We run gait-measuring and walking-training sessions for clinics and universities, and build the equipment ourselves. We need a pair of pneumatic powered ankle-foot orthoses, left and right, that help the wearer push off while walking on a treadmill or level floor.

1. Each leg assists push-off with a rated 50 N·m at the ankle, at up to 300°/s. The ankle moves from 15° toes up to 25° toes down, and the toes can bend at push-off.
2. The wearer weighs up to 100 kg. The foot is 260 mm long and 98 mm wide at the ball, with the ankle axis 88 mm above its underside and ankle bones 70 mm across. Calf girth is 385 to 415 mm.
3. A helper puts the pair on a seated wearer without tools.
4. The pair weighs no more than 3.5 kg, without hoses and cables beyond the legs.
5. Hard parts stay below 480 mm from the floor, and within 75 mm of the leg's middle plane on the inner side, so that the legs pass each other.
6. Our cabinet supplies each leg with air at 0 to 6.2 bar through a 6 mm tube, and 5 V and signals through an eight-pole M8 cable. Its stop button vents the air.
7. Each leg reports its ankle angle and the force of the assistance.
8. We may later add something in front that lifts the toes. Provide attachment points at shin and forefoot for a pull of 250 N between them.
9. The drive can be exchanged on site with hand tools and no soldering.
10. Use is indoors and dry, apart from sweat.
11. We build six pairs a year. Cost matters moderately: this is a mid-priced instrument.
12. Our workshop mills, turns, welds, bends tube and sheet, prints plastics, thermoforms over plain one-piece tools, sews and wires. Suppliers nearby do powder sintering, laser cutting, casting, moulding, plating and circuit boards.

# The design

**What has to pull, and how far**

The assistance only has to press the toes down, so the drive can be something that only pulls, behind the calf, between the heel and the back of a cuff. The wearer lifts the toes again.

A pneumatic cylinder is the first candidate. At the shortest lever of my layout, 77 mm, 50 N·m takes 650 N. At 6.2 bar that is 1,050 mm² of piston beside the rod, so a 40 mm bore with nothing spare for friction. It would hold its torque over the whole travel. But it puts end caps, piston and rod on the calf, and the wearer has to drag its seals along whenever it is vented. I choose a braided air muscle instead: a latex tube of 19 mm bore in a polyester braid, which shortens as it swells. It is light and slack when vented. Its weakness is that the force fades as it shortens.

The braid's strands are 220 mm long between the clamps, and would make a 46 mm tube if they lay square across it. With 10% lost, the blocked pull is 0.9 × 0.62 × π/4 × 46² × (3(L/220)² − 1) newtons. The braid lies down on the vented tube at L = 193 mm and pulls nothing at 127 mm, so I have 66 mm of stroke.

That settles the lever. At 60 mm, the 770 N available with the foot flat gives only 46 N·m. At 110 mm, 40° of travel needs 77 mm of stroke. I put the heel pin 85 mm behind and 38 mm below the ankle axis, and the calf pin 104 mm behind and 280 mm above. The lever is then 77 mm at 15° toes up, 87 mm with the foot flat and 93 mm at 25° toes down, and the stroke is 61 mm.

| Ankle | Braid between clamps | Blocked pull | Torque |
|---|---|---|---|
| 15° toes up | 193 mm | 1,220 N | 95 N·m |
| flat | 172 mm | 770 N | 67 N·m |
| 25° toes down | 132 mm | 70 N | 7 N·m |

The controller holds the pull under 800 N in walking. I size the anchors for 1,650 N, about twice that.

**Getting a leg into stiff shells**

The shells need thick anchors, hinge slots and thin flaps in one piece. Draped polypropylene sheet has one thickness, and the foot shell closes over the instep, so sheet could not come off a one-piece tool. Six pairs a year don't pay for moulds. Sintered PA12 gives me any wall where I want it, but I don't want to spring it round a calf at every session.

So the shank shell is an open trough, 121 mm wide inside at the cuff and 73 mm at the ankle, and the leg is laid in from the front. A separate shin plate then slides in like a drawer. It goes 6 mm further in or 14 mm out, which changes the girth by 40 mm. One strap closes it.

The foot shell has a roof flap that lifts. Ahead of the hinges its side walls must carry the whole ankle torque to the ball of the foot, so I thicken them inside. That narrows the throat to about 88 to 91 mm, and a 98 mm foot has to be turned by roughly 22° to 26° to pass. Seven staggered rows of 1.2 mm slots let the 4 mm footplate bend under the toes.

**Carrying the pull into nylon**

The calf fork's pin stands 28.5 mm off its seat, so 1,650 N pries with 47 N·m. A long foot spreads that: the upper screw sees 1,650 × 28.5 / 76.5 = 615 N. The cuff is 11 mm thick behind, against a basic wall of 4.5 mm. At the heel the fork's foot is 45 mm long and reaches down, so that its lower screw takes up to 1,650 × 25 / 40 = 1.0 kN; a foot of 34 mm would put 1.4 kN on it. The wall there is 12 mm. Forks are milled from 7075-T6. Their M5 screws run into flanged, knurled stainless nuts pressed in from inside, and tighten on the nuts' barrels after squeezing the plastic by 0.1 mm.

The torque pushes the cuff against the shin: 800 N × 87 / 263 = 265 N in walking, and 360 N at the muscle's peak. A 5 mm foam pad spreads it, and each side of the calf strap takes half.

A single hinge on the outer side would be tipped by 800 N × 48 mm = 38 N·m, so there are two. Each is an acetal plate, milled, whose 4.5 mm tongue swings in a slot between a dome and an inner cheek of the foot shell. At proof load, with the toes up, the muscle's pull and the shin's push together put about 880 N on each. The tongue rests on its bush over 14 × 4.5 = 63 mm², so it sees 14 MPa. A phosphor bronze bush turns on an 8 mm stainless shoulder screw. The cheeks stand 79.4 mm apart, which leaves 4.7 mm beside each ankle bone.

**The muscle's ends, sensing and cables**

Both plugs are turned from 6061-T6 and have the same spigot. A soft aluminium collar, crimped into a waist, holds the braid and so the pull. A bought ear clamp on the grooved neck only seals. Rod ends with ball joints keep bending out of the muscle, and a 2 kN in-line load cell at the lower end measures the pull.

For the angle I put a motion sensor on the shank and one on the foot, and take the difference. An encoder on the pivot would add width at the ankle. The boards sit on the outer side, on one bus. The link cable crosses the ankle in a loop between two clips. Main cable and load-cell lead end in M8 plugs on a splitter under a lug of the cuff. That splitter has to be made up to order from three stock connectors.

**Assembly and exchange**

Nuts and bushes are pressed in first, then forks, straps and hinge plates go on. The shank's tongues drop into the flared slots of the foot shell and the pivot screws go in from outside. The muscle is built and leak-tested aside, then pinned to both forks. To exchange it, one pulls two clips and pins, the air tube and the load cell's plug, and frees the cell's lead from its clip on the cuff.

**Against the brief**

1. Torque: missed at the toes-down end. Held still at full pressure, the muscle should give 50 N·m or more from 15° toes up to about 7° toes down, but this falls to 7 N·m at 25°. That is the price of the muscle. Question to the buyer: is this enough? If not, it takes a cylinder, with its bulk and drag, and of 50 mm bore to leave something for friction. By my upper estimate of the mass, each may weigh only 0.2 kg more than the muscle it replaces, so its weight and its room behind the calf must be checked first. Range: met; the braid ends it only at about 22° toes up, and the hinge slots are cut for 27° toes down. Speed: to be tested; 300°/s asks 490 mm/s of the muscle, which depends on the cabinet's valves and the tube's 4 mm bore, so the air flow has to be worked out first. Toe bending: to be tested.
2. Weight: met with the foot flat, since it passes straight through footplate and sole, at 981 N / 19,000 mm² = 0.05 MPa; the slotted toe plate at toe-off is to be tested. Girth: met, 380 to 420 mm over the pads. Foot: the sizes fit, with 265 mm of insole and about 103 mm inside at the ball, but entry through the throat is to be tried. If the foot sticks, the side walls must thicken outward instead.
3. No tools: met for the closures, which all work by hand; putting the pair on waits for that trial of the throat.
4. Mass: my estimates run from 2.75 to 3.1 kg, so met on paper; to be weighed.
5. Height: met with the foot flat, 433 mm at the tether's plug; only hose, cable and conduit rise further. Inner side: met, 68 mm at the calf strap's rivets.
6. Cabinet: connections met, by a 6 mm elbow and an eight-pole M8 plug; that each muscle holds 6.2 bar is to be tested. Whether the cabinet can read the motion sensors' I²C bus and the load cell's bare bridge signal of a few millivolts, over the whole tether, has to be asked and worked out.
7. Force: met if the cabinet can read the bridge, by a 2 kN cell for at most 1,220 N of blocked pull. Angle: the two sensors give it, but their drift in walking is to be tested.
8. Front pull of 250 N: missed so far. With the shin plate let right out, I estimate that it tips at somewhere between 235 and 290 N, depending on friction, so this has no safe margin yet. The plate's wings must lap the cuff further, and the cuff must be thickened outside where it curves in behind them; how far has to be worked out before the test.
9. Exchange: met.
10. Sweat: metal near the skin is stainless, bronze, brass or aluminium. The rod ends, their jam nuts and the pins' clips are stainless too, since plated or blackened steel may rust there; the hinges run dry and open. The boards still need a sealing coat and the bare 7075 forks anodising; neither is in the model yet. To be tested in use.
11. Cost: not costed. Nothing needs a mould.
12. Making: met by process. Suppliers sinter the shells and make the boards; your workshop mills, turns, cuts and sews the rest. Dies to crimp the collars are still to be made.

Two more weak spots. A tear of the heel anchor at push-off could make the wearer fall. With a foot of 34 mm on its fork, it would reach perhaps 40 MPa at its hole's edge at proof load, and PA12 breaks at 48. The longer foot lowers that with the screw's load, to about 40 × 1.03 / 1.42 = 29 MPa. This is an estimate, so the anchor needs a pull test, and the test must also repeat the 800 N of walking. And there is no hard stop: at about 22° toes up the braid itself ends the travel, so a deep crouch or a stumble loads braid and load cell. This pair is for level walking only. People stumble there too, so the ankle needs a stop between 15° and 22° toes up; what it and the calf strap must then bear has to be worked out.

Open points, not yet in the model that follows:

- Before release: ankle stop, shin plate's wings, protection of boards and forks, and the buyer's answers on torque and signals.

design.py (build123d, millimetres) builds the pieces and their assembly, and ends with product, the parts list, where each made piece names the folder of its shop programs. Part 1 of 3:

FILE: design.py
"""A pair of tethered pneumatic ankle-foot orthoses: shank shell, foot shell, two hinges and one air muscle on each leg."""
import math
from functools import cache

from build123d import *


# A leg's own frame: origin on the ankle axis, x toward the heel, z up the shank. Shells are drawn for the left leg, whose outer side is -y.
LEFT, RIGHT = -1, 1  # the sign of y on a leg's outer side
SIDES = {LEFT: "left", RIGHT: "right"}

ANKLE_HEIGHT = 103
STRIDE = (365, 130, 235)  # the right ankle
TOE_OUT, SHANK_LEAN = 25, 47.5  # of the right leg
ANKLE_POSE = {LEFT: 0, RIGHT: 1}  # toes down
TOES_UP, TOES_DOWN = 15, 25

# Shells: polypropylene is draped round a cast and cut off it, but this shop forms only over tools without undercuts, so they are sintered in PA12
SHANK_WALL, FOOT_WALL = 4.5, 4
CALF_X, CUFF_R, CUFF_STIFFENING = 10, 65, 6.5  # the calf fork pries on the back of the cuff
SHANK_ROWS = [  # z, shin x, calf radius, wall added behind
    (20, -44, 41, 0), (60, -46, 41, 0), (100, -48, 42.5, 0), (135, -51, 47, 0), (170, -57, 54, 0.5), (205, -70, 62.5, 4),
    (230, -80, CUFF_R, CUFF_STIFFENING), (260, -84, CUFF_R, CUFF_STIFFENING), (325, -89, CUFF_R, CUFF_STIFFENING)]
SHANK_TOP = [(-100, 292), (-87, 297), (-72, 305), (-55, 314), (-35, 319), (0, 318), (30, 314), (55, 312), (85, 312)]
SHANK_FOOT = [(-56, 100), (-23, 26.5), (17, 26.5), (19, 38), (44, 54), (60, 70)]
# Sintered walls can't be sprung round a leg. The shank shell is a trough with straight sides, open in front by its whole inner width:
# 73 at the ankle, 99 at z = 170 and 121 at the cuff. The leg is laid into it, and the shin plate is pushed in between its lips
LIP_X, LIP_T, LAP_PLAY = -16, 2.1, 0.4
FRONT_EDGES = {LEFT: [(-24, 15), (-27, 70), (-28, 115), (-32, 155), (-43, 192), (LIP_X, 236), (LIP_X, 340)],  # the outer side's, and the inner side's
               RIGHT: [(-36, 15), (-40, 83), (-44, 140), (-53, 194), (LIP_X, 236), (LIP_X, 340)]}
FRONT_EDGE_R = 25
SHIN_WINDOW = [(-95, 231), (-79, 227), (-67, 220), (-56, 207), (-45, 196), (-28, 187)]  # the shin plate's lower edge
SHIN_WALL, CREST_RELIEF_W = 7, 24
SHIN_ARCH_R, SHIN_ARCH_Z = 46, 180  # seen from the front, an arch blunts the inside of that edge, which faces the shin
# The plate's wings slide like a drawer between a ledge and a lintel, which are to keep it from tipping when its fork is pulled, and lap the lips by 24. That is too little yet: let right out, the plate may tip at 235 N.
# The strap draws it 6 further in, or lets it 14 out, which is 40 of girth
LEDGE_Z, LINTEL_Z, WING_END, TAKE_UP, STRAP_FLAT = 190, 304, 8, 6, (14, 44)
LINTEL_PLAY = 0.7  # wing and pocket are both left as sintered, each within 0.32
# Wing and lintel meet in a half dovetail, which presses the wing out against its lip. A runner carries each wing's foot forward along the ledge, behind the lip
DOVETAIL, RUNNER_X, RUNNER_TOP, RUNNER_INSET = 30, -36, 230, 0.1
FOOT_ROWS = [  # z, toe x, ball x, ball half width, heel half width, heel x, big toe's y, arch waist, wall along x at the toe, wall at the ball
    (-100, -219, -150, 46, 31, 50, 13, 16, 4, 4), (-92, -225, -150, 52, 38, 57, 13, 16, 4, 4), (-80, -227, -146, 55, 42, 60, 12, 11, 3.5, 3.2),
    (-62, -214, -122, 53, 44, 60.5, 7, 3, 3.3, 2.3), (-48, -194, -95, 51.5, 45, 60, 2, 0, 4, 2), (-35, -168, -68, 50.5, 45, 59, 0, 0, 4.8, 2),
    (-20, -133, -42, 50, 45, 57.5, 0, 0, 5.2, 2.2), (-5, -96, -22, 48, 45, 54.5, 0, 0, 5.4, 2.4), (8, -64, -10, 46, 44, 50.5, 0, 0, 5.4, 2.4)]
HEEL_LENGTH, HEEL_WALL = 46, 12  # the heel fork pries on this wall
# The throat, ahead of the domes, is where the side walls are lowest, and they carry the ankle's whole torque through it to the ball of the foot.
# A flat inside each wall fills its bulge there, and runs out toward the toes and the footplate, so that the flap stays thin
THROAT, THROAT_SIZE, THROAT_SPREAD = (-60, 45.5, -20), (120, 80), 4  # x, y, z of the flat's middle; length and height; its angle both ways
FOOT_TOP = [(-99, 20), (-95, -9), (-57, -21), (-33, -19), (-15, -4), (37, -3), (41, 3), (70, 2)]
RIM_R, THROAT_R = 4, 30  # of its corners; the two at the throat's bottom are wide, so that they make no notch
TOE_OPENING = [(-170, -15), (-163, -55), (-162, -85), (-172, -89), (-205, -86), (-240, -76)]
# The roof is a flap, 2 thick, that is lifted to let the foot in. It laps a tongue of the inner wall, on which its strap draws it 8 further
FLAP_TAKE_UP, FLAP_LAP, FLAP_ROOT, FLAP_TONGUE = 8, 10, 4, (1.3, 2)  # the tongue's faces lie so many walls deep
# Staggered slots turn the toe plate's bending into a slight twist of long bars, so that it rolls with the toes as polypropylene would
FLEX_X, FLEX_ROWS, FLEX_PITCH, FLEX_SLOT_W, FLEX_BRIDGE, FLEX_SPAN, FLEX_Y = -172, 7, 4, 1.2, 10, 70, 3
FOOTPLATE_Z = -95
TOE_SPRING, HEEL_RISE = (-170, 200), (20, 85)  # x where the footplate leaves the flat, radius
SOLE_T, SOLE_ROW = ANKLE_HEIGHT + FOOTPLATE_Z, (-228, -150, 54, 40, 62, 13, 14)
INSOLE_T, INSOLE_ROW = 3, (-219, -150, 47.5, 33.5, 46, 13, 16)
PAD_T, CALF_PAD_W, CALF_PAD_Z = 4, 66, 265
SHIN_PAD_T, SHIN_PAD_W, SHIN_PAD_Z, SHIN_PAD_LEAN = 5, 60, 263, 6
ANCHOR_PAD_W, DORSUM_PAD_W, ANCHOR_PAD_R, ANCHOR_PAD_ARC = 44, 64, 42, 50
INSTEP_PAD_W, INSTEP_PAD_ARC, INSTEP_PAD_SHIFT = 36, 55, 7.5

# Hinge: heights from the plate's underside. The tongue swings in a slot of the foot shell, between the dome and an inner cheek, so its pivot is in double shear.
HINGE_Y = 45.5  # the cheeks stand 79 apart, for ankle bones 70 across
PLATE_CORNERS = [(12.5, 31, 4.5), (5, 70, 10), (-17, 31, 4.5)]  # x, z, radius
PLATE_RECESS = [(8.5, 34, 3.5), (5, 70, 6), (-12.5, 34, 3.5)]
PLATE_SCREWS = [(2, 62), (-2, 41)]
PLATE_T, PLATE_SEAT, PLATE_BEVEL = 7, 6, 1.5
TONGUE_R, TONGUE_T = 18, 4.5
BOSS_R, BOSS_RIM, BOSS_TOP, BOSS_FLAT_R, BLEND_R, BLEND_DEPTH = 25, 8, 12, 6, 38, 24
CHEEK_T, CHEEK_BEVEL, SLOT_PLAY, SLOT_FLARE, END_FLOAT = 5.4, 3, 0.4, 1.5, 0.1
JOURNAL_D, BUSH_D, PRESS_FIT, RUN_FIT = 8, 14, 0.1, 0.05  # what is pressed into plastic is knurled too
PIVOT_HEAD_D, PIVOT_HEAD_H, PIVOT_HEAD_RIM, PIVOT_KEY, PIVOT_KEY_DEPTH = 11, 2.6, 0.8, 4, 2.5
PIVOT_RELIEF_D, PIVOT_RELIEF, PIVOT_SEAT_D, PIVOT_FLANGE_D, PIVOT_SEAT = 3.9, 1.2, 12, 19, 3.7
BARREL_D, FLANGE_T, NUT_SEAT_D, NUT_FLANGE_D, BACKING_SEAT = 8, 1.8, 9, 15, 6.5  # the nuts that are pressed into the shells
NIP = 0.1  # a screw squeezes the plastic by this much, and then tightens on its nut's barrel
BOSS_FACE = TONGUE_T + SLOT_PLAY
SCREW_D, SCREW_PITCH, SCREW_CLEAR, SCREW_SINK_D = 5, 0.8, 5.5, 11.2  # M5
EDGE = 0.3  # lead-in chamfers

# Forks: base on z = 0, pin along y
FORK_W, FORK_GAP, FORK_TIP_R, FORK_FILLET, PIN_D = 16, 9.2, 7.5, 3.2, 6
ANCHOR_FORK = dict(ends=(-28, 17), root=(-17, 17), web=4, pin=(0, 25), screws=(-23, 6))  # its foot reaches down, which eases the lower screw at the heel
CALF_FORK = dict(ends=(-60, 23), root=(-27, 9), web=8.5, pin=(0, 28.5), screws=(-53.5, 16.5))
FOREFOOT_FORK = dict(ends=(-29, 29), root=(-16, 16), web=4, pin=(0, 15), screws=(-22.5, 22.5), crown=8)  # its cheeks have a flat top
STRAP_BRIDGE, BRIDGE_DEPTH = (-47, 9), 2  # the calf band slides under the calf fork
SEAT_WALL, ANCHOR_SEAT = 5, 9.5  # the wall under the nuts of the front forks, and of the two that bear the muscle
PAD_DEPTH, HEEL_PAD_DEPTH, HEEL_PAD_LEAN, ROOF_BLOCK = 7, 13.3, 1.5, (64, 20)
HEEL_SEAT, SHIN_SEAT, CALF_SEAT, FOREFOOT_SEAT = (60, -40, 4), (-86.5, 278, 185), (75.5, 280, 0), (-130, -17.5, 112.5)  # x, z, the normal's angle from +x
PIN_HEAD_D, PIN_HEAD_T, CLIP_GROOVE_D, CLIP_T, PIN_TAIL = 9, 1.5, 4, 0.7, 1.5  # for DIN 6799 4

# Rod ends to ISO 12240-4, size 6
BALL_D, BALL_W, EYE_D, EYE_W, FEMALE_LENGTH, MALE_LENGTH, STUD_D = 12.7, 9, 20, 6.75, 30, 36, 6

# Air muscle: lengths run from the heel pin or from the calf pin
CELL_AF, CELL_D, CELL_H, CELL_BOSS, CELL_STUDS = 23, 26, 13.5, 1.5, (11, 9)
HEX_AF, HEX_H, HEX_BEVEL, BLIND_THREAD = 24, 10, 2.4, 11
CAP_D, CAP_H, CAP_FROM_PIN, CAP_THREAD = 28, 33, 23, 14
PORT_FROM_TOP, PORT_SEAT, PORT_FLAT_W, AIR_BORE = 25.5, 12, 16, 8
PORT_D, PORT_PITCH, PORT_THREAD, PORT_DRILL = 9.728, 0.907, 7, 8.8  # G1/8, ISO 228
# Both plugs have the same spigot. The collar is crimped on the bare braid, into a waist behind a lip that it can't pass, and holds the pull.
# The ear clamp lies wholly on the neck, where only the bladder stops it, and seals; the bead keeps it on
WAIST_D, LIP_D, NECK_D, BEAD_D, NOSE_D = 20.6, 22, 19.8, 21, 17.6
WAIST_END, LIP_TOP, LIP_END, NECK_END, BEAD_START, BEAD_END, SPIGOT_H = 5.8, 6.8, 7.5, 18.5, 21, 25, 29  # from the flange
GROOVE_R, GROOVE_DEPTH, GROOVE_PITCH = 1, 0.5, 3
BLADDER_BORE, BLADDER_T, BRAID_T = 19, 1.5, 0.5
BELLY_D, BOW, SHOULDER = {LEFT: 29.5, RIGHT: 31}, {LEFT: 5, RIGHT: 0}, {LEFT: 14, RIGHT: 42}
CLAMP_BORE, CLAMP_T, CLAMP_W, CLAMP_EAR = 22.8, 1, 10, (2, 7)  # closed, it squeezes the bladder by a quarter
COLLAR_D, COLLAR_W, COLLAR_BORE, COLLAR_OPEN_BORE = 25, 8, 21, 23
CLAMP_AT = COLLAR_W
BLIND_FLANGE = FEMALE_LENGTH + CELL_BOSS + CELL_H + HEX_H
PORTED_FLANGE = CAP_FROM_PIN + CAP_H
LOW_CLAMP, TOP_CLAMP = BLIND_FLANGE + CLAMP_AT, PORTED_FLANGE + CLAMP_AT
ELBOW_RISE, ELBOW_LEG, AIR_TUBE_D, AIR_TUBE_BORE = 11, 18, 6, 4
TIE_W, TIE_T, TIE_BORE, TIE_REACH, LEAD_D = 2.5, 1, COLLAR_D, 26, 3
TIES = {LEFT: [], RIGHT: [BLIND_FLANGE + 1.5]}  # the right load cell's lead is tied to its muscle
# The braid has strands of 220 between the clamps, and its bore would be 46 if they lay square across it. At 15 degrees toes up it is 193 long and just lies on
# the vented bladder; it squeezes that until about 22 degrees. Blocked at full pressure it pulls 1220 N there, 770 N with the foot flat, 480 N at 10 degrees
# toes down and 70 N at 25, on a lever of 77 to 93. In walking the controller holds it under 800 N by the load cell.
STRAND, BRAID_SQUARE_D, BRAID_CUT, MUSCLE_EFFICIENCY = 220, 46, 229, 0.9
WORKING_BAR, RATED_TORQUE, PROOF_PULL, FRONT_PULL = 6.2, 50, 1650, 250  # the anchors bear twice the pull of walking; the front forks, the 33 N m of a muscle or cord that lifts the toes

# Straps: each step is a straight run, then a roll of that inner radius and angle, whose axis may be skewed. Their spare tails stand off, as worn.
# The instep strap closes on itself by hook and loop, and is drawn just clear of itself
STRAP_T, CALF_STRAP_W, FOOT_STRAP_W = 2, 50, 25
RIVET_D, RIVET_CAP_D, RIVET_CAP_H, RIVET_WALL = 3, 8, 0.8, 4
CALF_BAND_Z, CALF_TONGUE_Z, CALF_TONGUE_X = 261, 265, -18
# Band and tongue are riveted to the shin plate. With the tongue peeled off, the band slides under the calf fork, and the plate comes out forward and hangs aside on it.
CALF_BAND = [(6, CUFF_R, -180), (47,)]
# With the plate let right out, the tail is laid down too, as far as the cable plugs: that lap of 61 holds 280 N, and the shin pulls 130 in walking.
TONGUE_TAIL = {LEFT: 45, RIGHT: 20}
CALF_TONGUE = {side: [(28, CUFF_R + STRAP_T, -45), (2, 10, 45), (tail,)] for side, tail in TONGUE_TAIL.items()}
INSTEP_START, INSTEP_SLOPE = (-27, 51, -45), 45  # x, y, z of the riveted end
LOOP_WIRE, LOOP_INSIDE = 4, 27
INSTEP_RISE, INSTEP_R, LOOP_RUN = 40, 30, 14.5
THROUGH_LOOP = [(INSTEP_RISE, INSTEP_R, -90), (LOOP_RUN, LOOP_WIRE / 2, 202), (7.5, 4, -22)]
INSTEP_FOLD = [*THROUGH_LOOP, (LOOP_RUN - 9.5, INSTEP_R + STRAP_T, 82)]
INSTEP_STRAP = {LEFT: [*INSTEP_FOLD, (30, 30, 7), (21, 30, -47, 34), (55,)], RIGHT: [*INSTEP_FOLD, (30, 30, 7), (55, 30, -30, -30), (54,)]}
CHAFE = [*THROUGH_LOOP, (LOOP_RUN - 9.5, INSTEP_R + STRAP_T, 90), (INSTEP_RISE,)]
FOREFOOT_START, FOREFOOT_SLOPE = (-106, 54, -83), 22
FOREFOOT_ARCH, BAR_RUN = [(22, 50, -40), (4, 22, -30)], 11
BAR_SIZE, BAR_POST = (9, 4), 4  # the forefoot strap is doubled round a bar on the flap
# Doubled, its lap of 65 holds 440 N; it takes just over half of the forefoot fork's pull. The right one is worn with its tail peeled up.
FOREFOOT_STRAP = {LEFT: [*FOREFOOT_ARCH, (BAR_RUN, BAR_SIZE[1] / 2, 180), (8.3, 10, 30), (15.2, FOREFOOT_ARCH[0][1] + STRAP_T, 36), (23,)],
                  RIGHT: [*FOREFOOT_ARCH, (BAR_RUN, BAR_SIZE[1] / 2, 130), (21, 14, 97, -34), (39,)]}
RIVET_FROM_END = 8

# Boards: the carrier's frame lies on its underside
CARRIER_L, CARRIER_W, BOARD_T, BOARD_SCREW_HOLE = 41, 31, 1.6, 4.3
CORNER_HOLES, CORNER_HOLE_D, PEG_D = (36.5, 26.5), 2.2, 1.6
SENSOR_L, SENSOR_W, SENSOR_T, SENSOR_AT = 10, 24, 1, (12, -1)
SENSOR_PADS, SENSOR_HOLE_D = [(2.54 * k, y) for y in (10, -10) for k in (-1, 0, 1)], 1
SENSOR_NETS = ("SDA", "SCL", "GND", "+3V3", "ADDRESS", "GND")
SHANK_BOARD, FOOT_BOARD = (12, 45, 98), (21, 46.5, -41.5)  # x, y, z
SOCKETS, SOCKET_SIZE, PLUG_SIZE = [(-13, 6), (-13, -6)], (4.25, 9.5, 4.05), (4.2, 7.5, 4)  # JST GH, five poles
SOCKET_MOUTH, LATCH_W, LATCH_Z, LATCH_BARB = (3.05, 7.1, 3.05), 2, (1.4, 2.8), 0.4
INSERT_D, INSERT_H = 5, 5

# Tether
TETHER_AT, LUG_T, LUG_R, TETHER_D = (80.5, 29, 299), 8, 9, 10  # x, y, z of the lug's top; the socket has an M10 x 0.75 neck
SPLITTER_SIZE, SPLITTER_TURN, PORT_SPACING, CABLE_PLUG_D, CABLE_PLUG_H = (25, 12, 13), 115, 13, 10, 22  # under the lug it branches into two ports
M8_D, M8_THREAD = 8, 5  # IEC 61076-2-104
TETHER_HEX, TETHER_HEX_H, TETHER_PLUG_D, TETHER_PLUG_H, TETHER_PLUG_LEG = 14, 5, 11, 7, 22
CONDUIT_D, CONDUIT_ROOT_D, CONDUIT_PITCH = 17, 14.5, 4
PLUG_TURN = {LEFT: 0, RIGHT: 130}
CONDUIT_RISE, CONDUIT_WAY = 45, [(20, 110, -24), (38, 48, 42), (30,)]

# Cable ways, in a leg's frame; those that cross a joint have slack for its whole range
MAIN_D, LINK_D = 5, 4
MAIN_WAY = {LEFT: [(-3, -52, 116), (17, -52, 137), (42, -47, 165), (63, -44, 200), (76, -37, 232)],
            RIGHT: [(27, 51, 118), (36, 46, 140), (48, 45, 170), (64, 43, 202), (76, 37, 232)]}
LINK_WAY = {LEFT: ([(-11, -52, 82), (-19, -50, 66), (-24, -54, 48), (-23, -60, 29)], [(-12, -63, 11), (2, -62, -6), (13, -58, -19), (24, -57, -32)]),
            RIGHT: ([(26, 50, 79), (28, 46, 66), (35, 52, 46), (40, 62, 22)], [(34, 63, -2), (19, 58, -16), (11, 57, -30)])}
LEAD_WAY = {LEFT: ([(120, 0, -3), (143, -4, 5), (162, -9, 30)], [(162, -12, 51), (147, -15, 67), (118, -18, 77), (98, -19, 96), (91, -17, 125), (88, -21, 189), (83, -23, 229)]),
            RIGHT: ([(111, 0, 3)], [(86, 50, 88), (74, 34, 118), (72, 18, 146), (77, 20, 185), (83, 23, 229)])}
# Clips on the shells grip each cable next to its plugs, so that it flexes between them: the points of each way that have one
MAIN_CLIP, SHANK_LINK_CLIP, FOOT_LINK_CLIP, LEAD_CLIP = 1, 1, -2, -1
CLIP_WALL, CLIP_W, CLIP_GRIP, CLIP_MOUTH, CLIP_ROOT = 1.4, 6, 0.2, 0.75, 2.5  # the mouth as a share of the cable
LEAD_PAST_TIE = [(112, 8, 38), (103, 28, 56)]
AIR_WAY = {LEFT: [(108, 24, 273), (94, 24, 294), (83, 23, 314), (87, 18, 335), (104, 5, 349), (131, -8, 360), (163, -14, 371), (190, -16, 382), (210, -16, 418)],  # behind the conduit
           RIGHT: [(114, 23, 272), (130, 23, 291), (155, 23, 305), (200, 23, 317)]}
RIGHT_TETHER_WAY = [(59, 64, 350), (66, 84, 361), (84, 93, 352), (118, 95, 319), (163, 95, 270), (200, 95, 236), (234, 95, 223), (273, 95, 240)]


# ---------------------------------------------------------------- shapes that several pieces use

def row_at(rows, z):
    """The row at a height, on curves through the given ones that never overshoot."""
    rates = [[(v - u) / (b[0] - a[0]) for u, v in zip(a, b)] for a, b in zip(rows, rows[1:])]
    slopes = [rates[0], *([2 * p * q / (p + q) if p * q > 0 else 0 for p, q in zip(a, b)] for a, b in zip(rates, rates[1:])), rates[-1]]
    k = min(sum(r[0] <= z for r in rows) - 1, len(rows) - 2)
    h = rows[k + 1][0] - rows[k][0]
    t = (z - rows[k][0]) / h
    return [(1 + 2 * t) * (1 - t) ** 2 * a + t * (1 - t) ** 2 * h * p + t * t * (3 - 2 * t) * b + t * t * (t - 1) * h * q
            for a, b, p, q in zip(rows[k], rows[k + 1], slopes[k], slopes[k + 1])]


def eased(rows, count, low=None, high=None):
    """Rows at even steps of height, from the first or low to the last or high."""
    low, high = low or rows[0][0], high or rows[-1][0]
    return [row_at(rows, low + (high - low) * i / (count - 1)) for i in range(count)]


def quarter(start, corner, end):
    """A quarter of an ellipse."""
    return Edge.make_bezier(start, corner, end, weights=[1, math.sqrt(0.5), 1])


def trough(z, crown, radius, end):
    """Half a circle with its crown on the x axis, and straight sides that run to x = end."""
    x = crown - math.copysign(radius, crown - end)
    return Face(Wire([quarter((x, -radius, z), (crown, -radius, z), (crown, 0, z)), quarter((crown, 0, z), (crown, radius, z), (x, radius, z)),
                      *Wire.make_polygon([(x, radius, z), (end, radius, z), (end, -radius, z), (x, -radius, z)], close=False).edges()]))


def footprint(z, toe, ball, ball_w, heel_w, heel, big_toe, waist, heel_length=HEEL_LENGTH):
    """A left foot's outline at one height."""
    seat = heel - heel_length
    along = [seat + (ball - seat) * k / 4 for k in range(5)]
    flank = lambda sign, pull: [(x, sign * w, z) for x, w in zip(along, (heel_w, heel_w, (heel_w + ball_w) / 2 - pull, ball_w, ball_w))]
    return Face(Wire([quarter((heel, 0, z), (heel, heel_w, z), (seat, heel_w, z)), Edge.make_bezier(*flank(1, waist)),
                      quarter((ball, ball_w, z), (toe, ball_w, z), (toe, big_toe, z)), quarter((toe, big_toe, z), (toe, -ball_w, z), (ball, -ball_w, z)),
                      Edge.make_bezier(*flank(-1, 0)[::-1]), quarter((seat, -heel_w, z), (heel, -heel_w, z), (heel, 0, z))]))


def belt(circles, grow=0, hand=1):
    """The outline of a band drawn round circles (x, y, radius), given counterclockwise; hand -1 mirrors it."""
    circles = [(Vector(hand * x, y), r + grow) for x, y, r in circles][::hand]
    normals = [(b - a).normalized().rotate(Axis.Z, -math.degrees(math.acos((p - q) / (b - a).length)))
               for (a, p), (b, q) in zip(circles, circles[1:] + circles[:1])]
    edges = []
    for (a, p), (b, q), before, after in zip(circles, circles[1:] + circles[:1], normals[-1:] + normals, normals):
        edges += [Edge.make_tangent_arc(a + before * p, before.rotate(Axis.Z, 90), a + after * p), Edge.make_line(a + after * p, b + after * q)]
    return Face(Wire(edges))


def trim(points, to_z, radius):
    """Seen from the side: all that lies between a line with rounded corners and the height to_z."""
    with BuildSketch(Plane.XZ) as area:
        with BuildLine():
            FilletPolyline(*points, radius=radius)
            Polyline(points[-1], (points[-1][0], to_z), (points[0][0], to_z), points[0])
        make_face()
    return area.sketch


def rocker(low, high):
    """Seen from the side: the layer between two heights over the footplate's underside, turned up at toe and heel."""
    def line(height):
        (toe, toe_r), (heel, heel_r), z = TOE_SPRING, HEEL_RISE, FOOTPLATE_Z + height
        tip = Vector(toe, FOOTPLATE_Z + toe_r) + Vector(0, height - toe_r).rotate(Axis.Z, -25)
        back = Vector(heel, FOOTPLATE_Z + heel_r) + Vector(0, height - heel_r).rotate(Axis.Z, 50)
        return [Edge.make_tangent_arc((toe, z), (-1, 0), tip), Edge.make_line((toe, z), (heel, z)), Edge.make_tangent_arc((heel, z), (1, 0), back)]
    under, over = line(low), line(high)
    return Plane.XZ * Face(Wire([*under, *over, Edge.make_line(under[0] @ 1, over[0] @ 1), Edge.make_line(under[2] @ 1, over[2] @ 1)]))


def on_rocker(point, height, z):
    """Where the normal through a point of a flat blank, bent to the rocker at that height, meets the level z."""
    start, radius = TOE_SPRING if point.X < TOE_SPRING[0] else HEEL_RISE if point.X > HEEL_RISE[0] else (point.X, math.inf)
    turn = (point.X - start) / (radius - height)
    return Vector(start + (FOOTPLATE_Z + radius - z) * math.tan(turn) if turn else start, point.Y, z)


def rolled(radius, angle, skew, thick, share=1):
    """The move along a strip's middle through that share of a roll."""
    mid = math.copysign(radius + thick / 2, angle)
    drift = -math.radians(angle) * mid * math.tan(math.radians(skew))
    return Rot(0, 0, skew) * Pos(0, drift * share, mid) * Rot(0, -angle * share, 0) * Pos(0, 0, -mid) * Rot(0, 0, -skew)


def runs(steps, thick=STRAP_T):
    """The frames in the middle of a strip at the start of each straight run; the strip starts along +x with its underside on z = 0."""
    frames = [Pos(0, 0, thick / 2)]
    for run, radius, angle, *skew in steps[:-1]:
        frames.append(frames[-1] * Pos(run, 0, 0) * rolled(radius, angle, sum(skew), thick))
    return frames


def strip(steps, width, thick=STRAP_T, holes=()):
    """Webbing or foam of one width, led through its steps; holes are (run, along, across)."""
    section = lambda frame, skew: frame * Rot(0, 0, skew) * (Plane.YZ * Face.make_rect(width / math.cos(math.radians(skew)), thick))
    frames, before = runs(steps, thick), 0
    with BuildPart() as band:
        for frame, (run, *roll) in zip(frames, steps):
            skew, end = sum(roll[2:]), frame * Pos(run, 0, 0)
            if skew or before:
                loft([section(frame, before), section(end, skew)], ruled=True)
            else:
                extrude(section(frame, 0), amount=run, dir=Plane(frame).x_dir)
            if skew:
                loft([section(end * rolled(*roll, thick, k / 10), skew) for k in range(11)])
            elif roll:
                way = math.copysign(1, roll[1])
                revolve(section(end, 0), Axis((0, 0, way * (roll[0] + thick / 2)), (0, -way, 0)).located(end), abs(roll[1]))
            before = skew
        for run, along, across in holes:
            with Locations(frames[run] * Pos(along, across, 0)):
                Cylinder(RIVET_D / 2 + 0.05, thick + 0.1, mode=Mode.SUBTRACT)
    return band.part


def turned(points):
    """A half section (radius, z) for revolving about z."""
    return Plane.XZ * Face(Wire.make_polygon(points))


def handed(left, side):
    return left if side == LEFT else mirror(left, Plane.XZ)


def rise(way):
    """The unit vector in a leg's side view at that angle from +x."""
    return Vector(math.cos(math.radians(way)), 0, math.sin(math.radians(way)))


# ---------------------------------------------------------------- where things lie on a leg

def seat(x, z, way):
    """A fork's seat: z out of the shell, y along the pin."""
    return Plane((x, 0, z), x_dir=rise(way + 90), z_dir=rise(way)).location


def facing(x, y, z, side):
    """On the left or right flank of a leg: z outward, y up."""
    return Plane((x, side * y, z), x_dir=(-side, 0, 0), z_dir=(0, side, 0)).location


def strap_start(x, y, z, slope, side):
    """A foot strap's riveted end: it runs upward, leaning toward the toes."""
    return Plane((x, side * y, z), x_dir=rise(90 + slope), z_dir=(0, side, 0)).location


def cuff_start(x, y, z, side, inward=False):
    """The start of a strip that runs backward round the cuff."""
    return Plane((x, side * y, z), x_dir=(1, 0, 0), z_dir=(0, -side if inward else side, 0)).location


HEEL, SHIN, CALF, FOREFOOT = seat(*HEEL_SEAT), seat(*SHIN_SEAT) * Rot(0, 0, 180), seat(*CALF_SEAT), seat(*FOREFOOT_SEAT)
fork_pin = lambda place, fork: place * Pos(fork["pin"][0], 0, fork["pin"][1])
fork_screws = lambda place, fork: [place * Pos(x, 0, fork["web"]) for x in fork["screws"]]
fork_nuts = lambda place, fork, wall: [place * Pos(x, 0, -wall) for x in fork["screws"]]
hinge = lambda hand: facing(0, HINGE_Y, 0, hand)
plate_screws = lambda hand: [hinge(hand) * Pos(-hand * x, z) for x, z in PLATE_SCREWS]
BACKING_NUTS = [place * Pos(0, 0, -BACKING_SEAT) for hand in SIDES for place in plate_screws(hand)]
SHIN_NUTS, FOREFOOT_NUTS = fork_nuts(SHIN, ANCHOR_FORK, SEAT_WALL), fork_nuts(FOREFOOT, FOREFOOT_FORK, SEAT_WALL)
CALF_NUTS, HEEL_NUTS = fork_nuts(CALF, CALF_FORK, ANCHOR_SEAT), fork_nuts(HEEL, ANCHOR_FORK, ANCHOR_SEAT)
PIVOT_NUTS = [hinge(hand) * Pos(0, 0, -PIVOT_SEAT) for hand in SIDES]
shank_board = lambda side: facing(*SHANK_BOARD, side)
foot_board = lambda side: facing(*FOOT_BOARD, side) * Rot(0, 0, 180)
calf_band = lambda side: cuff_start(CALF_X - CALF_BAND[0][0], CUFF_R, CALF_BAND_Z, side)
calf_tongue = lambda side: cuff_start(CALF_TONGUE_X, CUFF_R + STRAP_T, CALF_TONGUE_Z, side)
tongue_flat = lambda: calf_tongue(LEFT) * Pos(RIVET_FROM_END, 0, 0)  # the flat under the tongue stands clear in a notch of the lip
instep = lambda hand: strap_start(*INSTEP_START, INSTEP_SLOPE, hand)
forefoot_strap = lambda side: strap_start(*FOREFOOT_START, FOREFOOT_SLOPE, -side)
foot_straps = lambda side: [instep(LEFT), forefoot_strap(side), instep(RIGHT)]
flap_edge = lambda side: forefoot_strap(side) * runs(FOREFOOT_STRAP[side])[1]  # x across the seam, toward the flap
strap_bar = lambda side: forefoot_strap(side) * runs(FOREFOOT_STRAP[side])[2] * Pos(BAR_RUN + (BAR_SIZE[1] - BAR_SIZE[0]) / 2, 0, (STRAP_T + BAR_SIZE[1]) / 2)
tether = lambda side: Pos(TETHER_AT[0], side * TETHER_AT[1], TETHER_AT[2])
splitter = lambda side: tether(side) * Rot(0, 0, side * SPLITTER_TURN)
SPLITTER_PORTS = [Pos(k * PORT_SPACING / 2, 0, -LUG_T - SPLITTER_SIZE[2]) * Rot(180, 0, 0) for k in (1, -1)]  # the main cable's, then the load cell's; z outward
rivet_pair = lambda run, along, width: [(run, along, y * width / 4) for y in (-1, 1)]
BAND_HOLES, TONGUE_HOLES = rivet_pair(1, CALF_BAND[1][0] - RIVET_FROM_END, CALF_STRAP_W), rivet_pair(0, RIVET_FROM_END, CALF_STRAP_W)
END_HOLES = rivet_pair(0, RIVET_FROM_END, FOOT_STRAP_W)
CHAFE_HOLES = END_HOLES + rivet_pair(4, runs(CHAFE)[4].position.X - RIVET_FROM_END, FOOT_STRAP_W)


def cuff_rivets(side):
    """Rivet seats on the shin plate, under the straps."""
    return [start * runs(steps)[run] * Pos(along, across, -STRAP_T / 2)
            for start, steps, holes in ((calf_band(side), CALF_BAND, BAND_HOLES), (calf_tongue(side), CALF_TONGUE[side], TONGUE_HOLES)) for run, along, across in holes]


def foot_rivets(side):
    """Rivet seats on the foot shell: instep strap, forefoot strap, chafe."""
    return [start * Pos(along, across, 0) for start in foot_straps(side) for _, along, across in END_HOLES]


def muscle(side):
    """The muscle's line in the shank's frame, from heel pin to calf pin, and its length."""
    low, top = (Rot(0, -ANKLE_POSE[side], 0) * fork_pin(HEEL, ANCHOR_FORK)).position, fork_pin(CALF, CALF_FORK).position
    return Plane(low, x_dir=Vector(0, 1, 0).cross(top - low), z_dir=top - low).location, (top - low).length


def blocked(toes_down):
    """The muscle's torque in N m at full pressure, with the ankle held at that angle."""
    low, top = (Rot(0, -toes_down, 0) * fork_pin(HEEL, ANCHOR_FORK)).position, fork_pin(CALF, CALF_FORK).position
    free = (top - low).length - LOW_CLAMP - TOP_CLAMP - 2 * CLAMP_W
    pull = MUSCLE_EFFICIENCY * WORKING_BAR / 10 * math.pi / 4 * BRAID_SQUARE_D ** 2 * (3 * (free / STRAND) ** 2 - 1)
    return pull * lever(toes_down)


def lever(toes_down):
    """From the ankle's axis to the muscle's line, in metres."""
    low, top = (Rot(0, -toes_down, 0) * fork_pin(HEEL, ANCHOR_FORK)).position, fork_pin(CALF, CALF_FORK).position
    return low.cross((top - low).normalized()).length / 1000


low_end = lambda side: muscle(side)[0] * Rot(0, BOW[side], 0)  # z up from the heel pin
top_end = lambda side: muscle(side)[0] * Pos(0, 0, muscle(side)[1]) * Rot(0, -BOW[side], 0) * Rot(180, 0, 0)  # z down from the calf pin


# ---------------------------------------------------------------- shells

def fork_land(place, ends):
    """The flat under a fork."""
    with BuildSketch(place) as land:
        with Locations((sum(ends) / 2, 0)):
            RectangleRounded(ends[1] - ends[0] + 1, FORK_W + 1, 1)
    return land.sketch


@cache
def nut_fixing(wall=SEAT_WALL, seat_d=NUT_SEAT_D, flange_d=NUT_FLANGE_D):
    """A flanged nut's hole, and the spot face that sinks its flange inside the shell"""
    hole, flange = seat_d / 2, flange_d / 2 + 0.4
    with BuildPart() as cut:
        revolve(turned([(0, wall + 1), (hole, wall + 1), (hole, EDGE), (hole + EDGE, 0), (flange, 0), (flange, -8), (0, -8)]), Axis.Z)
    return cut.part


@cache
def rivet_fixing():
    """A rivet's hole, and the spot face that sinks its inner head"""
    with BuildPart() as cut:
        revolve(turned([(0, 1), (RIVET_D / 2 + 0.2, 1), (RIVET_D / 2 + 0.2, -RIVET_WALL), (RIVET_CAP_D / 2 + 0.4, -RIVET_WALL), (RIVET_CAP_D / 2 + 0.4, -12), (0, -12)]), Axis.Z)
    return cut.part


@cache
def board_land():
    """The flat under a carrier board, with two pegs that clock it"""
    with BuildPart() as land:
        with BuildSketch():
            RectangleRounded(CARRIER_L - 1, CARRIER_W - 1, 2)
        extrude(amount=-14)
        with Locations(*[(k * CORNER_HOLES[0] / 2, k * CORNER_HOLES[1] / 2, 0) for k in (-1, 1)]):
            Cylinder(PEG_D / 2, 2 * BOARD_T)
    return land.part


def cable_clip(way, k, d, outward, drop):
    """A split ring on a post, round the cable of diameter d at point k of its way"""
    k %= len(way)
    heading = (Vector(way[min(k + 1, len(way) - 1)]) - Vector(way[k - 1])).normalized()
    with BuildPart() as clip:
        with BuildSketch(Plane(way[k], x_dir=outward - heading * outward.dot(heading), z_dir=heading)):
            Circle(d / 2 + CLIP_WALL)
            Rectangle(drop + CLIP_ROOT, d + CLIP_WALL, align=(Align.MAX, Align.CENTER))
            Circle((d - CLIP_GRIP) / 2, mode=Mode.SUBTRACT)
            Rectangle(d, CLIP_MOUTH * d, align=(Align.MIN, Align.CENTER), mode=Mode.SUBTRACT)
        extrude(amount=CLIP_W / 2, both=True)
    return clip.part


def shank_clip(way, k, d):
    x, y, z = way[k]
    outward = Vector(max(x - CALF_X, 0), y)
    return cable_clip(way, k, d, outward, outward.length - row_at(SHANK_ROWS, z)[2])


@cache
def above_rim():
    """All that lies over the cuff's top edge."""
    with BuildPart() as above:
        with BuildSketch(Plane.XZ):
            with BuildLine():
                Spline(*SHANK_TOP)
                Polyline(SHANK_TOP[-1], (SHANK_TOP[-1][0], 340), (SHANK_TOP[0][0], 340), SHANK_TOP[0])
            make_face()
        extrude(amount=80, both=True)
    return above.part


def above_wings(x, z):
    """All that lies behind x and over the dovetails, which rise outward from the height z at the cuff's inside"""
    slope = math.tan(math.radians(DOVETAIL))
    with BuildPart() as above:
        for hand in SIDES:
            with BuildSketch(Plane.XZ.offset(-hand * (CUFF_R - 2 * SHANK_WALL))):
                with Locations((x, z - SHANK_WALL * slope)):
                    RectangleRounded(2 * CUFF_R, CUFF_R, 3, align=(Align.MIN, Align.MIN))
            extrude(amount=3 * SHANK_WALL, dir=(0, hand, slope))
    return above.part


@cache
def shank_shell():
    """The left one, without its cable clips."""
    rows, front = eased(SHANK_ROWS, 22), SHANK_FOOT[0][0] - 10
    pocket = WING_END + TAKE_UP - front
    with BuildPart() as room:  # for the shin plate's wings
        loft([Pos(front + pocket / 2 - 1, 0, z) * Face.make_rect(pocket + 2, 2 * (r - LIP_T)) for z, _, r, _ in eased(SHANK_ROWS, 12, LEDGE_Z, LINTEL_Z + LIP_T)])
        add(above_wings(front, LINTEL_Z), mode=Mode.SUBTRACT)
    with BuildPart() as shell:
        loft([trough(z, CALF_X + r, r, front) for z, _, r, _ in rows])
        for hand in SIDES:  # raised beds of the hinge plates
            loft([hinge(hand) * Pos(0, 0, z) * belt(PLATE_CORNERS, grow, -hand) for z, grow in ((-16, 12), (0, 1.5))], ruled=True)
        for ends in ((CALF_FORK["ends"][0], STRAP_BRIDGE[0]), (STRAP_BRIDGE[1], CALF_FORK["ends"][1])):
            extrude(fork_land(CALF, ends), amount=-SEAT_WALL)
        add(shank_board(LEFT) * board_land())
        x, y, z = tether(LEFT).position
        extrude(Pos(0, 0, z) * belt([(x, y, LUG_R), (x - 16, y + 7, LUG_R + 6)]), amount=LUG_T, dir=(0, 0, -1))  # lug of the tether socket
        loft([trough(z, CALF_X + r - SHANK_WALL - added, r - SHANK_WALL, front - 10) for z, _, r, added in rows], mode=Mode.SUBTRACT)

        add(room.part, mode=Mode.SUBTRACT)
        with BuildSketch(tongue_flat()):  # the notch for the flat under the calf tongue
            RectangleRounded(STRAP_FLAT[0] + 2 * TAKE_UP, STRAP_FLAT[1] + 4, 5)
        extrude(amount=-2 * SHANK_WALL, mode=Mode.SUBTRACT)
        add(above_rim(), mode=Mode.SUBTRACT)
        extrude(trim(SHANK_FOOT, 0, 3), amount=80, both=True, mode=Mode.SUBTRACT)
        for hand, edge in FRONT_EDGES.items():
            with BuildSketch(Plane.XZ):
                with BuildLine():
                    FilletPolyline(*edge, radius=FRONT_EDGE_R)
                    Polyline(edge[-1], (2 * front, edge[-1][1]), (2 * front, edge[0][1]), edge[0])
                make_face()
            extrude(amount=80, dir=(0, hand, 0), mode=Mode.SUBTRACT)

        add([*(place * nut_fixing(BACKING_SEAT) for place in BACKING_NUTS), *(place * nut_fixing(ANCHOR_SEAT) for place in CALF_NUTS)], mode=Mode.SUBTRACT)
        with Locations(shank_board(LEFT)):
            Cylinder(INSERT_D / 2, 20, mode=Mode.SUBTRACT)
        with Locations(tether(LEFT)):
            Cylinder(TETHER_D / 2 + 0.2, 2 * LUG_T + 2, mode=Mode.SUBTRACT)
    return shell.part


def make_shank_shell(side):
    with BuildPart() as shell:
        add(handed(shank_shell(), side))
        add([shank_clip(MAIN_WAY[side], MAIN_CLIP, MAIN_D), shank_clip(LINK_WAY[side][0], SHANK_LINK_CLIP, LINK_D), shank_clip(LEAD_WAY[side][1], LEAD_CLIP, LEAD_D)])
    return shell.part


def make_left_shank_shell():
    return make_shank_shell(LEFT)


def make_right_shank_shell():
    return make_shank_shell(RIGHT)


@cache
def make_left_shin_plate():
    """The front of the cuff, which takes the muscle's reaction on the shin."""
    rows = eased(SHANK_ROWS, 12, LEDGE_Z)
    runner = lambda z: RUNNER_X + (LIP_X - RUNNER_X) * (z - LEDGE_Z) / (RUNNER_TOP - LEDGE_Z)
    with BuildPart() as plate:
        loft([trough(z, shin, r - LIP_T - LAP_PLAY, WING_END) for z, shin, r, _ in rows])
        loft([Pos(runner(z) / 2, 0, z) * Face.make_rect(-runner(z), 2 * (r - LIP_T - LAP_PLAY - RUNNER_INSET))  # the runners
              for z, _, r, _ in eased(SHANK_ROWS, 6, LEDGE_Z, RUNNER_TOP)])
        extrude(fork_land(SHIN, ANCHOR_FORK["ends"]), amount=-SEAT_WALL)
        with BuildSketch(tongue_flat(), calf_band(LEFT) * runs(CALF_BAND)[1] * Pos(BAND_HOLES[0][1], 0, -STRAP_T / 2)):  # flats under the straps' rivets
            RectangleRounded(*STRAP_FLAT, 3)
        extrude(amount=-2 * RIVET_WALL)
        loft([trough(z, shin + SHIN_WALL, r - SHANK_WALL, WING_END + 5) for z, shin, r, _ in rows], mode=Mode.SUBTRACT)
        with Locations(SHIN * Pos(0, 0, -SEAT_WALL - FLANGE_T - EDGE)):  # lets the pad give way over the shin's crest
            Box(2 * SHIN_PAD_W, CREST_RELIEF_W, 10, align=(Align.CENTER, Align.CENTER, Align.MAX), mode=Mode.SUBTRACT)

        add(above_rim(), mode=Mode.SUBTRACT)
        add(above_wings(LIP_X - TAKE_UP, LINTEL_Z - LINTEL_PLAY), mode=Mode.SUBTRACT)  # the wings' top edges, which pass under the lintels
        with BuildSketch(Plane.XZ):
            with BuildLine():
                Spline(*SHIN_WINDOW)
                Polyline(SHIN_WINDOW[-1], (SHIN_WINDOW[0][0], SHIN_WINDOW[-1][1]), SHIN_WINDOW[0])
            make_face()
        extrude(amount=80, both=True, mode=Mode.SUBTRACT)
        with BuildSketch(Plane.YZ):  # blunts the lower edge inside
            with Locations((0, SHIN_ARCH_Z)):
                Circle(SHIN_ARCH_R)
        extrude(amount=SHIN_WINDOW[0][0], mode=Mode.SUBTRACT)
        add([*(place * nut_fixing() for place in SHIN_NUTS), *(place * rivet_fixing() for place in cuff_rivets(LEFT))], mode=Mode.SUBTRACT)
    return plate.part


def make_right_shin_plate():
    return mirror(make_left_shin_plate(), Plane.XZ)


@cache
def ankle_boss():
    """The dome that covers a hinge plate's tongue."""
    back = -SLOT_PLAY - CHEEK_T
    with BuildPart() as boss:
        with BuildSketch(Plane.XZ):
            with BuildLine():
                Polyline((BOSS_FLAT_R, BOSS_TOP), (0, BOSS_TOP), (0, back), (BOSS_R - CHEEK_BEVEL, back), (BOSS_R, back + CHEEK_BEVEL), (BOSS_R, BOSS_RIM))
                RadiusArc((BOSS_R, BOSS_RIM), (BOSS_FLAT_R, BOSS_TOP), -2.4 * BOSS_R)
            make_face()
        revolve(axis=Axis.Z)
    return boss.part


@cache
def tongue_slot():
    """The room that a tongue swings in, with a flared mouth that leads it in"""
    swing = belt([(0, 0, TONGUE_R + 1), (0, 40, TONGUE_R + 1 + 40 * math.sin(math.radians(TOES_DOWN + 2)))])
    throat, mouth = BOSS_R - 3 * SLOT_FLARE, BOSS_R + 1
    with BuildPart() as slot:
        revolve(turned([(0, -SLOT_PLAY), (throat, -SLOT_PLAY), (mouth, -SLOT_PLAY - SLOT_FLARE), (mouth, BOSS_FACE + SLOT_FLARE), (throat, BOSS_FACE), (0, BOSS_FACE)]), Axis.Z)
        extrude(swing, amount=20, both=True, mode=Mode.INTERSECT)
    return slot.part


def foot_body(walls):
    """The foot shell's outside, or what lies so many walls further in."""
    with BuildPart() as body:
        loft([footprint(z, toe + walls * toe_wall, ball, ball_w - walls * ball_wall, heel_w - walls * FOOT_WALL, heel - walls * HEEL_WALL, big_toe, waist, HEEL_LENGTH - walls * FOOT_WALL)
              for z, toe, ball, ball_w, heel_w, heel, big_toe, waist, toe_wall, ball_wall in eased(FOOT_ROWS, 19)])
    return body.part


def along_seam(start, end):
    """A block along the flap's edge, between two distances from it."""
    return flap_edge(LEFT) * Solid.make_box(end - start, 130, 32, Plane((start, -65, -22)))


@cache
def foot_shell():
    """The left one, without its cable clip."""
    with BuildPart() as room:
        add(foot_body(1))
        extrude(rocker(-30, FOOT_WALL), amount=80, both=True, mode=Mode.SUBTRACT)
        with Locations(*[facing(*THROAT, hand) * Rot(-THROAT_SPREAD, -hand * THROAT_SPREAD, 0) for hand in SIDES]):  # the flats inside the throat
            Box(*THROAT_SIZE, 2 * FOOT_WALL, align=(Align.CENTER, Align.CENTER, Align.MIN), mode=Mode.SUBTRACT)
    with BuildPart() as tongue:  # under the flap's edge
        add(foot_body(FLAP_TONGUE[0]) & along_seam(-FLAP_TAKE_UP - 2, FLAP_LAP))
        add(foot_body(0.5) & along_seam(-FLAP_TAKE_UP - FLAP_ROOT - 0.5, -FLAP_TAKE_UP - 0.5))
        add(foot_body(FLAP_TONGUE[1]), mode=Mode.SUBTRACT)
    with BuildPart() as shell:
        add(foot_body(0))
        extrude(rocker(-30, 0), amount=80, both=True, mode=Mode.SUBTRACT)
        extrude(fork_land(HEEL, ANCHOR_FORK["ends"]), amount=-SEAT_WALL)
        for hand in SIDES:  # the domes' blends into the wall
            with Locations(hinge(hand) * Pos(0, 0, BOSS_RIM)):
                Cone(BLEND_R, BOSS_R - 1, BLEND_DEPTH, align=(Align.CENTER, Align.CENTER, Align.MAX))
        with Locations(foot_board(LEFT)):
            Box(CARRIER_L + 1, CARRIER_W + 1, BOSS_TOP, align=(Align.CENTER, Align.CENTER, Align.MIN), mode=Mode.SUBTRACT)
        add(foot_board(LEFT) * board_land())
        with Locations(strap_bar(LEFT)):
            with GridLocations(0, LOOP_INSIDE + BAR_POST, 1, 2):
                with Locations((0, 0, BAR_SIZE[1] / 2)):
                    Box(BAR_SIZE[0] + 4, BAR_POST, 12, align=(Align.CENTER, Align.CENTER, Align.MAX))
        with BuildSketch(strap_bar(LEFT) * Rot(90, 0, 0)):
            SlotOverall(BAR_SIZE[0], BAR_SIZE[1] - 0.1)
        extrude(amount=(LOOP_INSIDE + BAR_POST) / 2, both=True)
        add(room.part, mode=Mode.SUBTRACT)
        add(along_seam(-FLAP_TAKE_UP, 0), mode=Mode.SUBTRACT)
        add(tongue.part)
        extrude(trim(FOOT_TOP, 2 * BOSS_R, [RIM_R, THROAT_R, THROAT_R, RIM_R, RIM_R, RIM_R]), amount=80, both=True, mode=Mode.SUBTRACT)
        extrude(trim(TOE_OPENING, 0, 6), amount=80, both=True, mode=Mode.SUBTRACT)

        with BuildSketch(*[start * Pos(RIVET_FROM_END, 0, 0) for start in foot_straps(LEFT)]):  # flats under the straps' rivets
            SlotOverall(FOOT_STRAP_W, 4 * RIVET_D, rotation=90)
        extrude(amount=-RIVET_WALL - RIVET_CAP_H)
        with BuildSketch(FOREFOOT):  # the block under the forefoot fork
            RectangleRounded(*ROOF_BLOCK, 4)
        extrude(amount=-PAD_DEPTH)
        add([hinge(hand) * ankle_boss() for hand in SIDES])
        add([hinge(hand) * tongue_slot() for hand in SIDES], mode=Mode.SUBTRACT)
        with Locations(*[hinge(hand) * Pos(0, 0, BOSS_TOP) for hand in SIDES]):
            CounterSinkHole(JOURNAL_D / 2, JOURNAL_D / 2 + EDGE, BOSS_TOP, 90)
        add([place * nut_fixing(PIVOT_SEAT, PIVOT_SEAT_D, PIVOT_FLANGE_D) for place in PIVOT_NUTS], mode=Mode.SUBTRACT)

        with BuildSketch(Plane.XY.offset(FOOTPLATE_Z - 1)):  # the toe plate's slots: in turn two that run out at the edges, and one between them
            for k in range(FLEX_ROWS):
                middles = [0] if k % 2 else [side * (FLEX_BRIDGE + FLEX_SPAN) / 2 for side in SIDES]
                with Locations(*[(FLEX_X - k * FLEX_PITCH, FLEX_Y + y) for y in middles]):
                    SlotOverall(FLEX_SPAN, FLEX_SLOT_W, rotation=90)
        extrude(amount=4 * FOOT_WALL, mode=Mode.SUBTRACT)
        add([*(place * nut_fixing(ANCHOR_SEAT) for place in HEEL_NUTS), *(place * nut_fixing() for place in FOREFOOT_NUTS),
             *(place * rivet_fixing() for place in foot_rivets(LEFT))], mode=Mode.SUBTRACT)
        with Locations(foot_board(LEFT)):
            Cylinder(INSERT_D / 2, 20, mode=Mode.SUBTRACT)
    return shell.part


def make_foot_shell(side):
    way = LINK_WAY[side][1]
    with BuildPart() as shell:
        add(handed(foot_shell(), side))
        add(cable_clip(way, FOOT_LINK_CLIP, LINK_D, Vector(0, side), abs(way[FOOT_LINK_CLIP][1]) - HINGE_Y - BOSS_RIM))
    return shell.part


def make_left_foot_shell():
    return make_foot_shell(LEFT)


def make_right_foot_shell():
    return make_foot_shell(RIGHT)

# ---------------------------------------------------------------- soles, pads and straps

def layer(row, low, high):
    """A flat footprint bent to the footplate, its edge square to the sheet."""
    blank = footprint(0, *row).outer_wire()
    points = [blank.position_at(k / 90) for k in range(90)]
    rims = [Edge.make_spline([on_rocker(p, (low + high) / 2, z) for p in points], periodic=True, parameters=list(range(91))) for z in (FOOTPLATE_Z - 12, FOOTPLATE_Z + 24)]
    with BuildPart() as sheet:
        loft([Face(Wire([rim])) for rim in rims], ruled=True)
        extrude(rocker(low, high), amount=80, both=True, mode=Mode.INTERSECT)
    return sheet.part


@cache
def make_left_sole():
    return layer(SOLE_ROW, -SOLE_T, 0)


def make_right_sole():
    return mirror(make_left_sole(), Plane.XZ)


@cache
def make_left_insole():
    return layer(INSOLE_ROW, FOOT_WALL, FOOT_WALL + INSOLE_T)


def make_right_insole():
    return mirror(make_left_insole(), Plane.XZ)


CALF_PAD = [(5, CUFF_R - SHANK_WALL - PAD_T, 180), (5,)]
SHIN_PAD = [(5, CUFF_R - SHANK_WALL - SHIN_PAD_T, 180), (5,)]
ANCHOR_PAD = [(5, ANCHOR_PAD_R - PAD_T, ANCHOR_PAD_ARC), (5,)]
INSTEP_PAD = [(3, INSTEP_R - PAD_T, INSTEP_PAD_ARC), (2 * (INSTEP_START[1] - INSTEP_R), INSTEP_R - PAD_T, INSTEP_PAD_ARC), (3,)]


def make_calf_pad():
    return strip(CALF_PAD, CALF_PAD_W, PAD_T)


def make_shin_pad():
    return strip(SHIN_PAD, SHIN_PAD_W, SHIN_PAD_T)


def make_instep_pad():
    """Lies under the instep strap and its loop."""
    return strip(INSTEP_PAD, INSTEP_PAD_W, PAD_T)


def make_anchor_pad():
    """Covers the fork nuts at the heel"""
    return strip(ANCHOR_PAD, ANCHOR_PAD_W, PAD_T)


def make_dorsum_pad():
    """Covers the fork nuts over the foot"""
    return strip(ANCHOR_PAD, DORSUM_PAD_W, PAD_T)


def make_calf_band():
    return strip(CALF_BAND, CALF_STRAP_W, holes=BAND_HOLES)


def make_left_calf_tongue():
    return strip(CALF_TONGUE[LEFT], CALF_STRAP_W, holes=TONGUE_HOLES)


def make_right_calf_tongue():
    return strip(CALF_TONGUE[RIGHT], CALF_STRAP_W, holes=TONGUE_HOLES)


def make_left_instep_strap():
    return strip(INSTEP_STRAP[LEFT], FOOT_STRAP_W, holes=END_HOLES)


def make_right_instep_strap():
    return strip(INSTEP_STRAP[RIGHT], FOOT_STRAP_W, holes=END_HOLES)


def make_chafe():
    """The doubled tab that holds the instep strap's loop."""
    return strip(CHAFE, FOOT_STRAP_W, holes=CHAFE_HOLES)


def make_left_forefoot_strap():
    return strip(FOREFOOT_STRAP[LEFT], FOOT_STRAP_W, holes=END_HOLES)


def make_right_forefoot_strap():
    return strip(FOREFOOT_STRAP[RIGHT], FOOT_STRAP_W, holes=END_HOLES)


# ---------------------------------------------------------------- hinges

def plate_outline(hand):
    return belt([(0, 0, TONGUE_R), *PLATE_CORNERS], hand=hand)


@cache
def make_left_hinge_plate():
    with BuildPart() as plate:
        extrude(belt(PLATE_CORNERS), amount=PLATE_T, dir=(0, 0, 1))
        chamfer(plate.edges().group_by(Axis.Z)[-1], PLATE_BEVEL)
        extrude(plate_outline(1), amount=TONGUE_T, dir=(0, 0, 1))
        extrude(Pos(0, 0, PLATE_SEAT) * belt(PLATE_RECESS), amount=PLATE_T, dir=(0, 0, 1), mode=Mode.SUBTRACT)
        with Locations((0, 0, TONGUE_T)):
            CounterSinkHole(BUSH_D / 2, BUSH_D / 2 + EDGE, counter_sink_angle=90)
        with Locations(*[(x, z, PLATE_SEAT) for x, z in PLATE_SCREWS]):
            Hole(BARREL_D / 2)
    return plate.part


def make_right_hinge_plate():
    return mirror(make_left_hinge_plate(), Plane.YZ)


def make_pivot_bush():
    with BuildPart() as bush:
        with BuildSketch():
            Circle((BUSH_D + PRESS_FIT) / 2)
            Circle(JOURNAL_D / 2, mode=Mode.SUBTRACT)
        extrude(amount=TONGUE_T)
        chamfer(bush.edges().filter_by(GeomType.CIRCLE), EDGE)
    return bush.part


PIVOT_SHOULDER = BOSS_TOP + END_FLOAT
PIVOT_THREAD = PIVOT_SEAT + FLANGE_T - END_FLOAT
PIVOT_TOP_D = PIVOT_KEY + 2.5
PIVOT_SOCKET = (PIVOT_KEY + 0.1, PIVOT_KEY_DEPTH + 0.7)  # the drilled hole, with room for the broach's chips


def make_pivot_screw():
    """A shoulder screw: its shoulder is the journal, and tightens on the pivot nut, so that no plastic is clamped."""
    journal, tip, (pilot, depth) = (JOURNAL_D - RUN_FIT) / 2, -PIVOT_SHOULDER - PIVOT_THREAD, PIVOT_SOCKET
    with BuildPart() as screw:
        revolve(turned([(0, PIVOT_HEAD_H - depth - 0.3 * pilot), (pilot / 2, PIVOT_HEAD_H - depth), (pilot / 2, PIVOT_HEAD_H), (PIVOT_TOP_D / 2, PIVOT_HEAD_H),
                        (PIVOT_HEAD_D / 2, PIVOT_HEAD_RIM), (PIVOT_HEAD_D / 2, 0), (journal, 0), (journal, EDGE - PIVOT_SHOULDER), (journal - EDGE, -PIVOT_SHOULDER),
                        (PIVOT_RELIEF_D / 2, -PIVOT_SHOULDER), (PIVOT_RELIEF_D / 2, -PIVOT_SHOULDER - PIVOT_RELIEF), (SCREW_D / 2, -PIVOT_SHOULDER - PIVOT_RELIEF),
                        (SCREW_D / 2, tip + 2 * EDGE), (SCREW_D / 2 - 2 * EDGE, tip), (0, tip)]), Axis.Z)
        with BuildSketch(Plane.XY.offset(PIVOT_HEAD_H)):
            RegularPolygon(PIVOT_KEY / 2, 6, major_radius=False)
        extrude(amount=-PIVOT_KEY_DEPTH, mode=Mode.SUBTRACT)
    return screw.part


def sleeve_nut(flange_d, steps):
    """Tapped through; the flange bears on z = 0, and steps are (diameter, height of its end)."""
    points = [(SCREW_D / 2, -FLANGE_T), (flange_d / 2 - 2 * EDGE, -FLANGE_T), (flange_d / 2, 2 * EDGE - FLANGE_T), (flange_d / 2, 0)]
    for d, z in steps:
        points += [(d / 2, points[-1][1]), (d / 2, z - EDGE), (d / 2 - EDGE, z)]
    with BuildPart() as nut:
        revolve(turned([*points, (SCREW_D / 2, steps[-1][1])]), Axis.Z)
    return nut.part


PIVOT_NUT_STEPS = [(PIVOT_SEAT_D + PRESS_FIT, PIVOT_SEAT - END_FLOAT)]
BACKING_NUT_STEPS = [(NUT_SEAT_D + PRESS_FIT, BACKING_SEAT - 0.5), (BARREL_D - RUN_FIT, BACKING_SEAT + PLATE_SEAT - NIP)]
FORK_NUT_STEPS = [(NUT_SEAT_D + PRESS_FIT, SEAT_WALL - NIP)]
ANCHOR_NUT_STEPS = [(NUT_SEAT_D + PRESS_FIT, ANCHOR_SEAT - NIP)]


def make_pivot_nut():
    """Its knurl holds it in the inner cheek against turning, and its end takes the side thrust of the bush."""
    return sleeve_nut(PIVOT_FLANGE_D, PIVOT_NUT_STEPS)


def make_backing_nut():
    """Its knurl holds it in the shank shell; its barrel dowels the hinge plate, and takes the screw's preload."""
    return sleeve_nut(NUT_FLANGE_D, BACKING_NUT_STEPS)


def make_fork_nut():
    """Its knurl holds it in the shell, so that a fork is changed from outside."""
    return sleeve_nut(NUT_FLANGE_D, FORK_NUT_STEPS)


def make_anchor_nut():
    """A longer fork nut, for the thick walls at calf and heel."""
    return sleeve_nut(NUT_FLANGE_D, ANCHOR_NUT_STEPS)


# ---------------------------------------------------------------- forks and pins

def fork_profile(fork):
    """Seen along the pin: the base, and the cheeks that run up to the pin as tangents."""
    (start, end), (left, right), web, pin = fork["ends"], fork["root"], fork["web"], Vector(fork["pin"])
    corner = lambda way: pin + Vector(way * fork.get("crown", 0) / 2, 0)
    top = lambda way: corner(way) + Vector(0, FORK_TIP_R)

    def tangent(x, way):
        reach = Vector(x, web) - corner(way)
        return corner(way) + reach.normalized().rotate(Axis.Z, way * math.degrees(math.acos(FORK_TIP_R / reach.length))) * FORK_TIP_R
    with BuildSketch() as profile:
        with Locations(((start + end) / 2, web / 2)):
            Rectangle(end - start, web)
        with BuildLine():
            Polyline(tangent(left, -1), (left, web), (right, web), tangent(right, 1))
            if "crown" in fork:
                TangentArc(top(1), tangent(right, 1), tangent=(1, 0))
                Line(top(1), top(-1))
                TangentArc(top(-1), tangent(left, -1), tangent=(-1, 0))
            else:
                ThreePointArc(tangent(right, 1), top(0), tangent(left, -1))
        make_face()
        if start < left:
            fillet([v for v in profile.vertices() if abs(v.Y - web) < 0.01 and start + 1 < v.X < end - 1], FORK_FILLET)
        if fork is CALF_FORK:
            with Locations((sum(STRAP_BRIDGE) / 2, BRIDGE_DEPTH - 5)):
                RectangleRounded(STRAP_BRIDGE[1] - STRAP_BRIDGE[0], 10, FORK_FILLET, mode=Mode.SUBTRACT)
    return profile.sketch
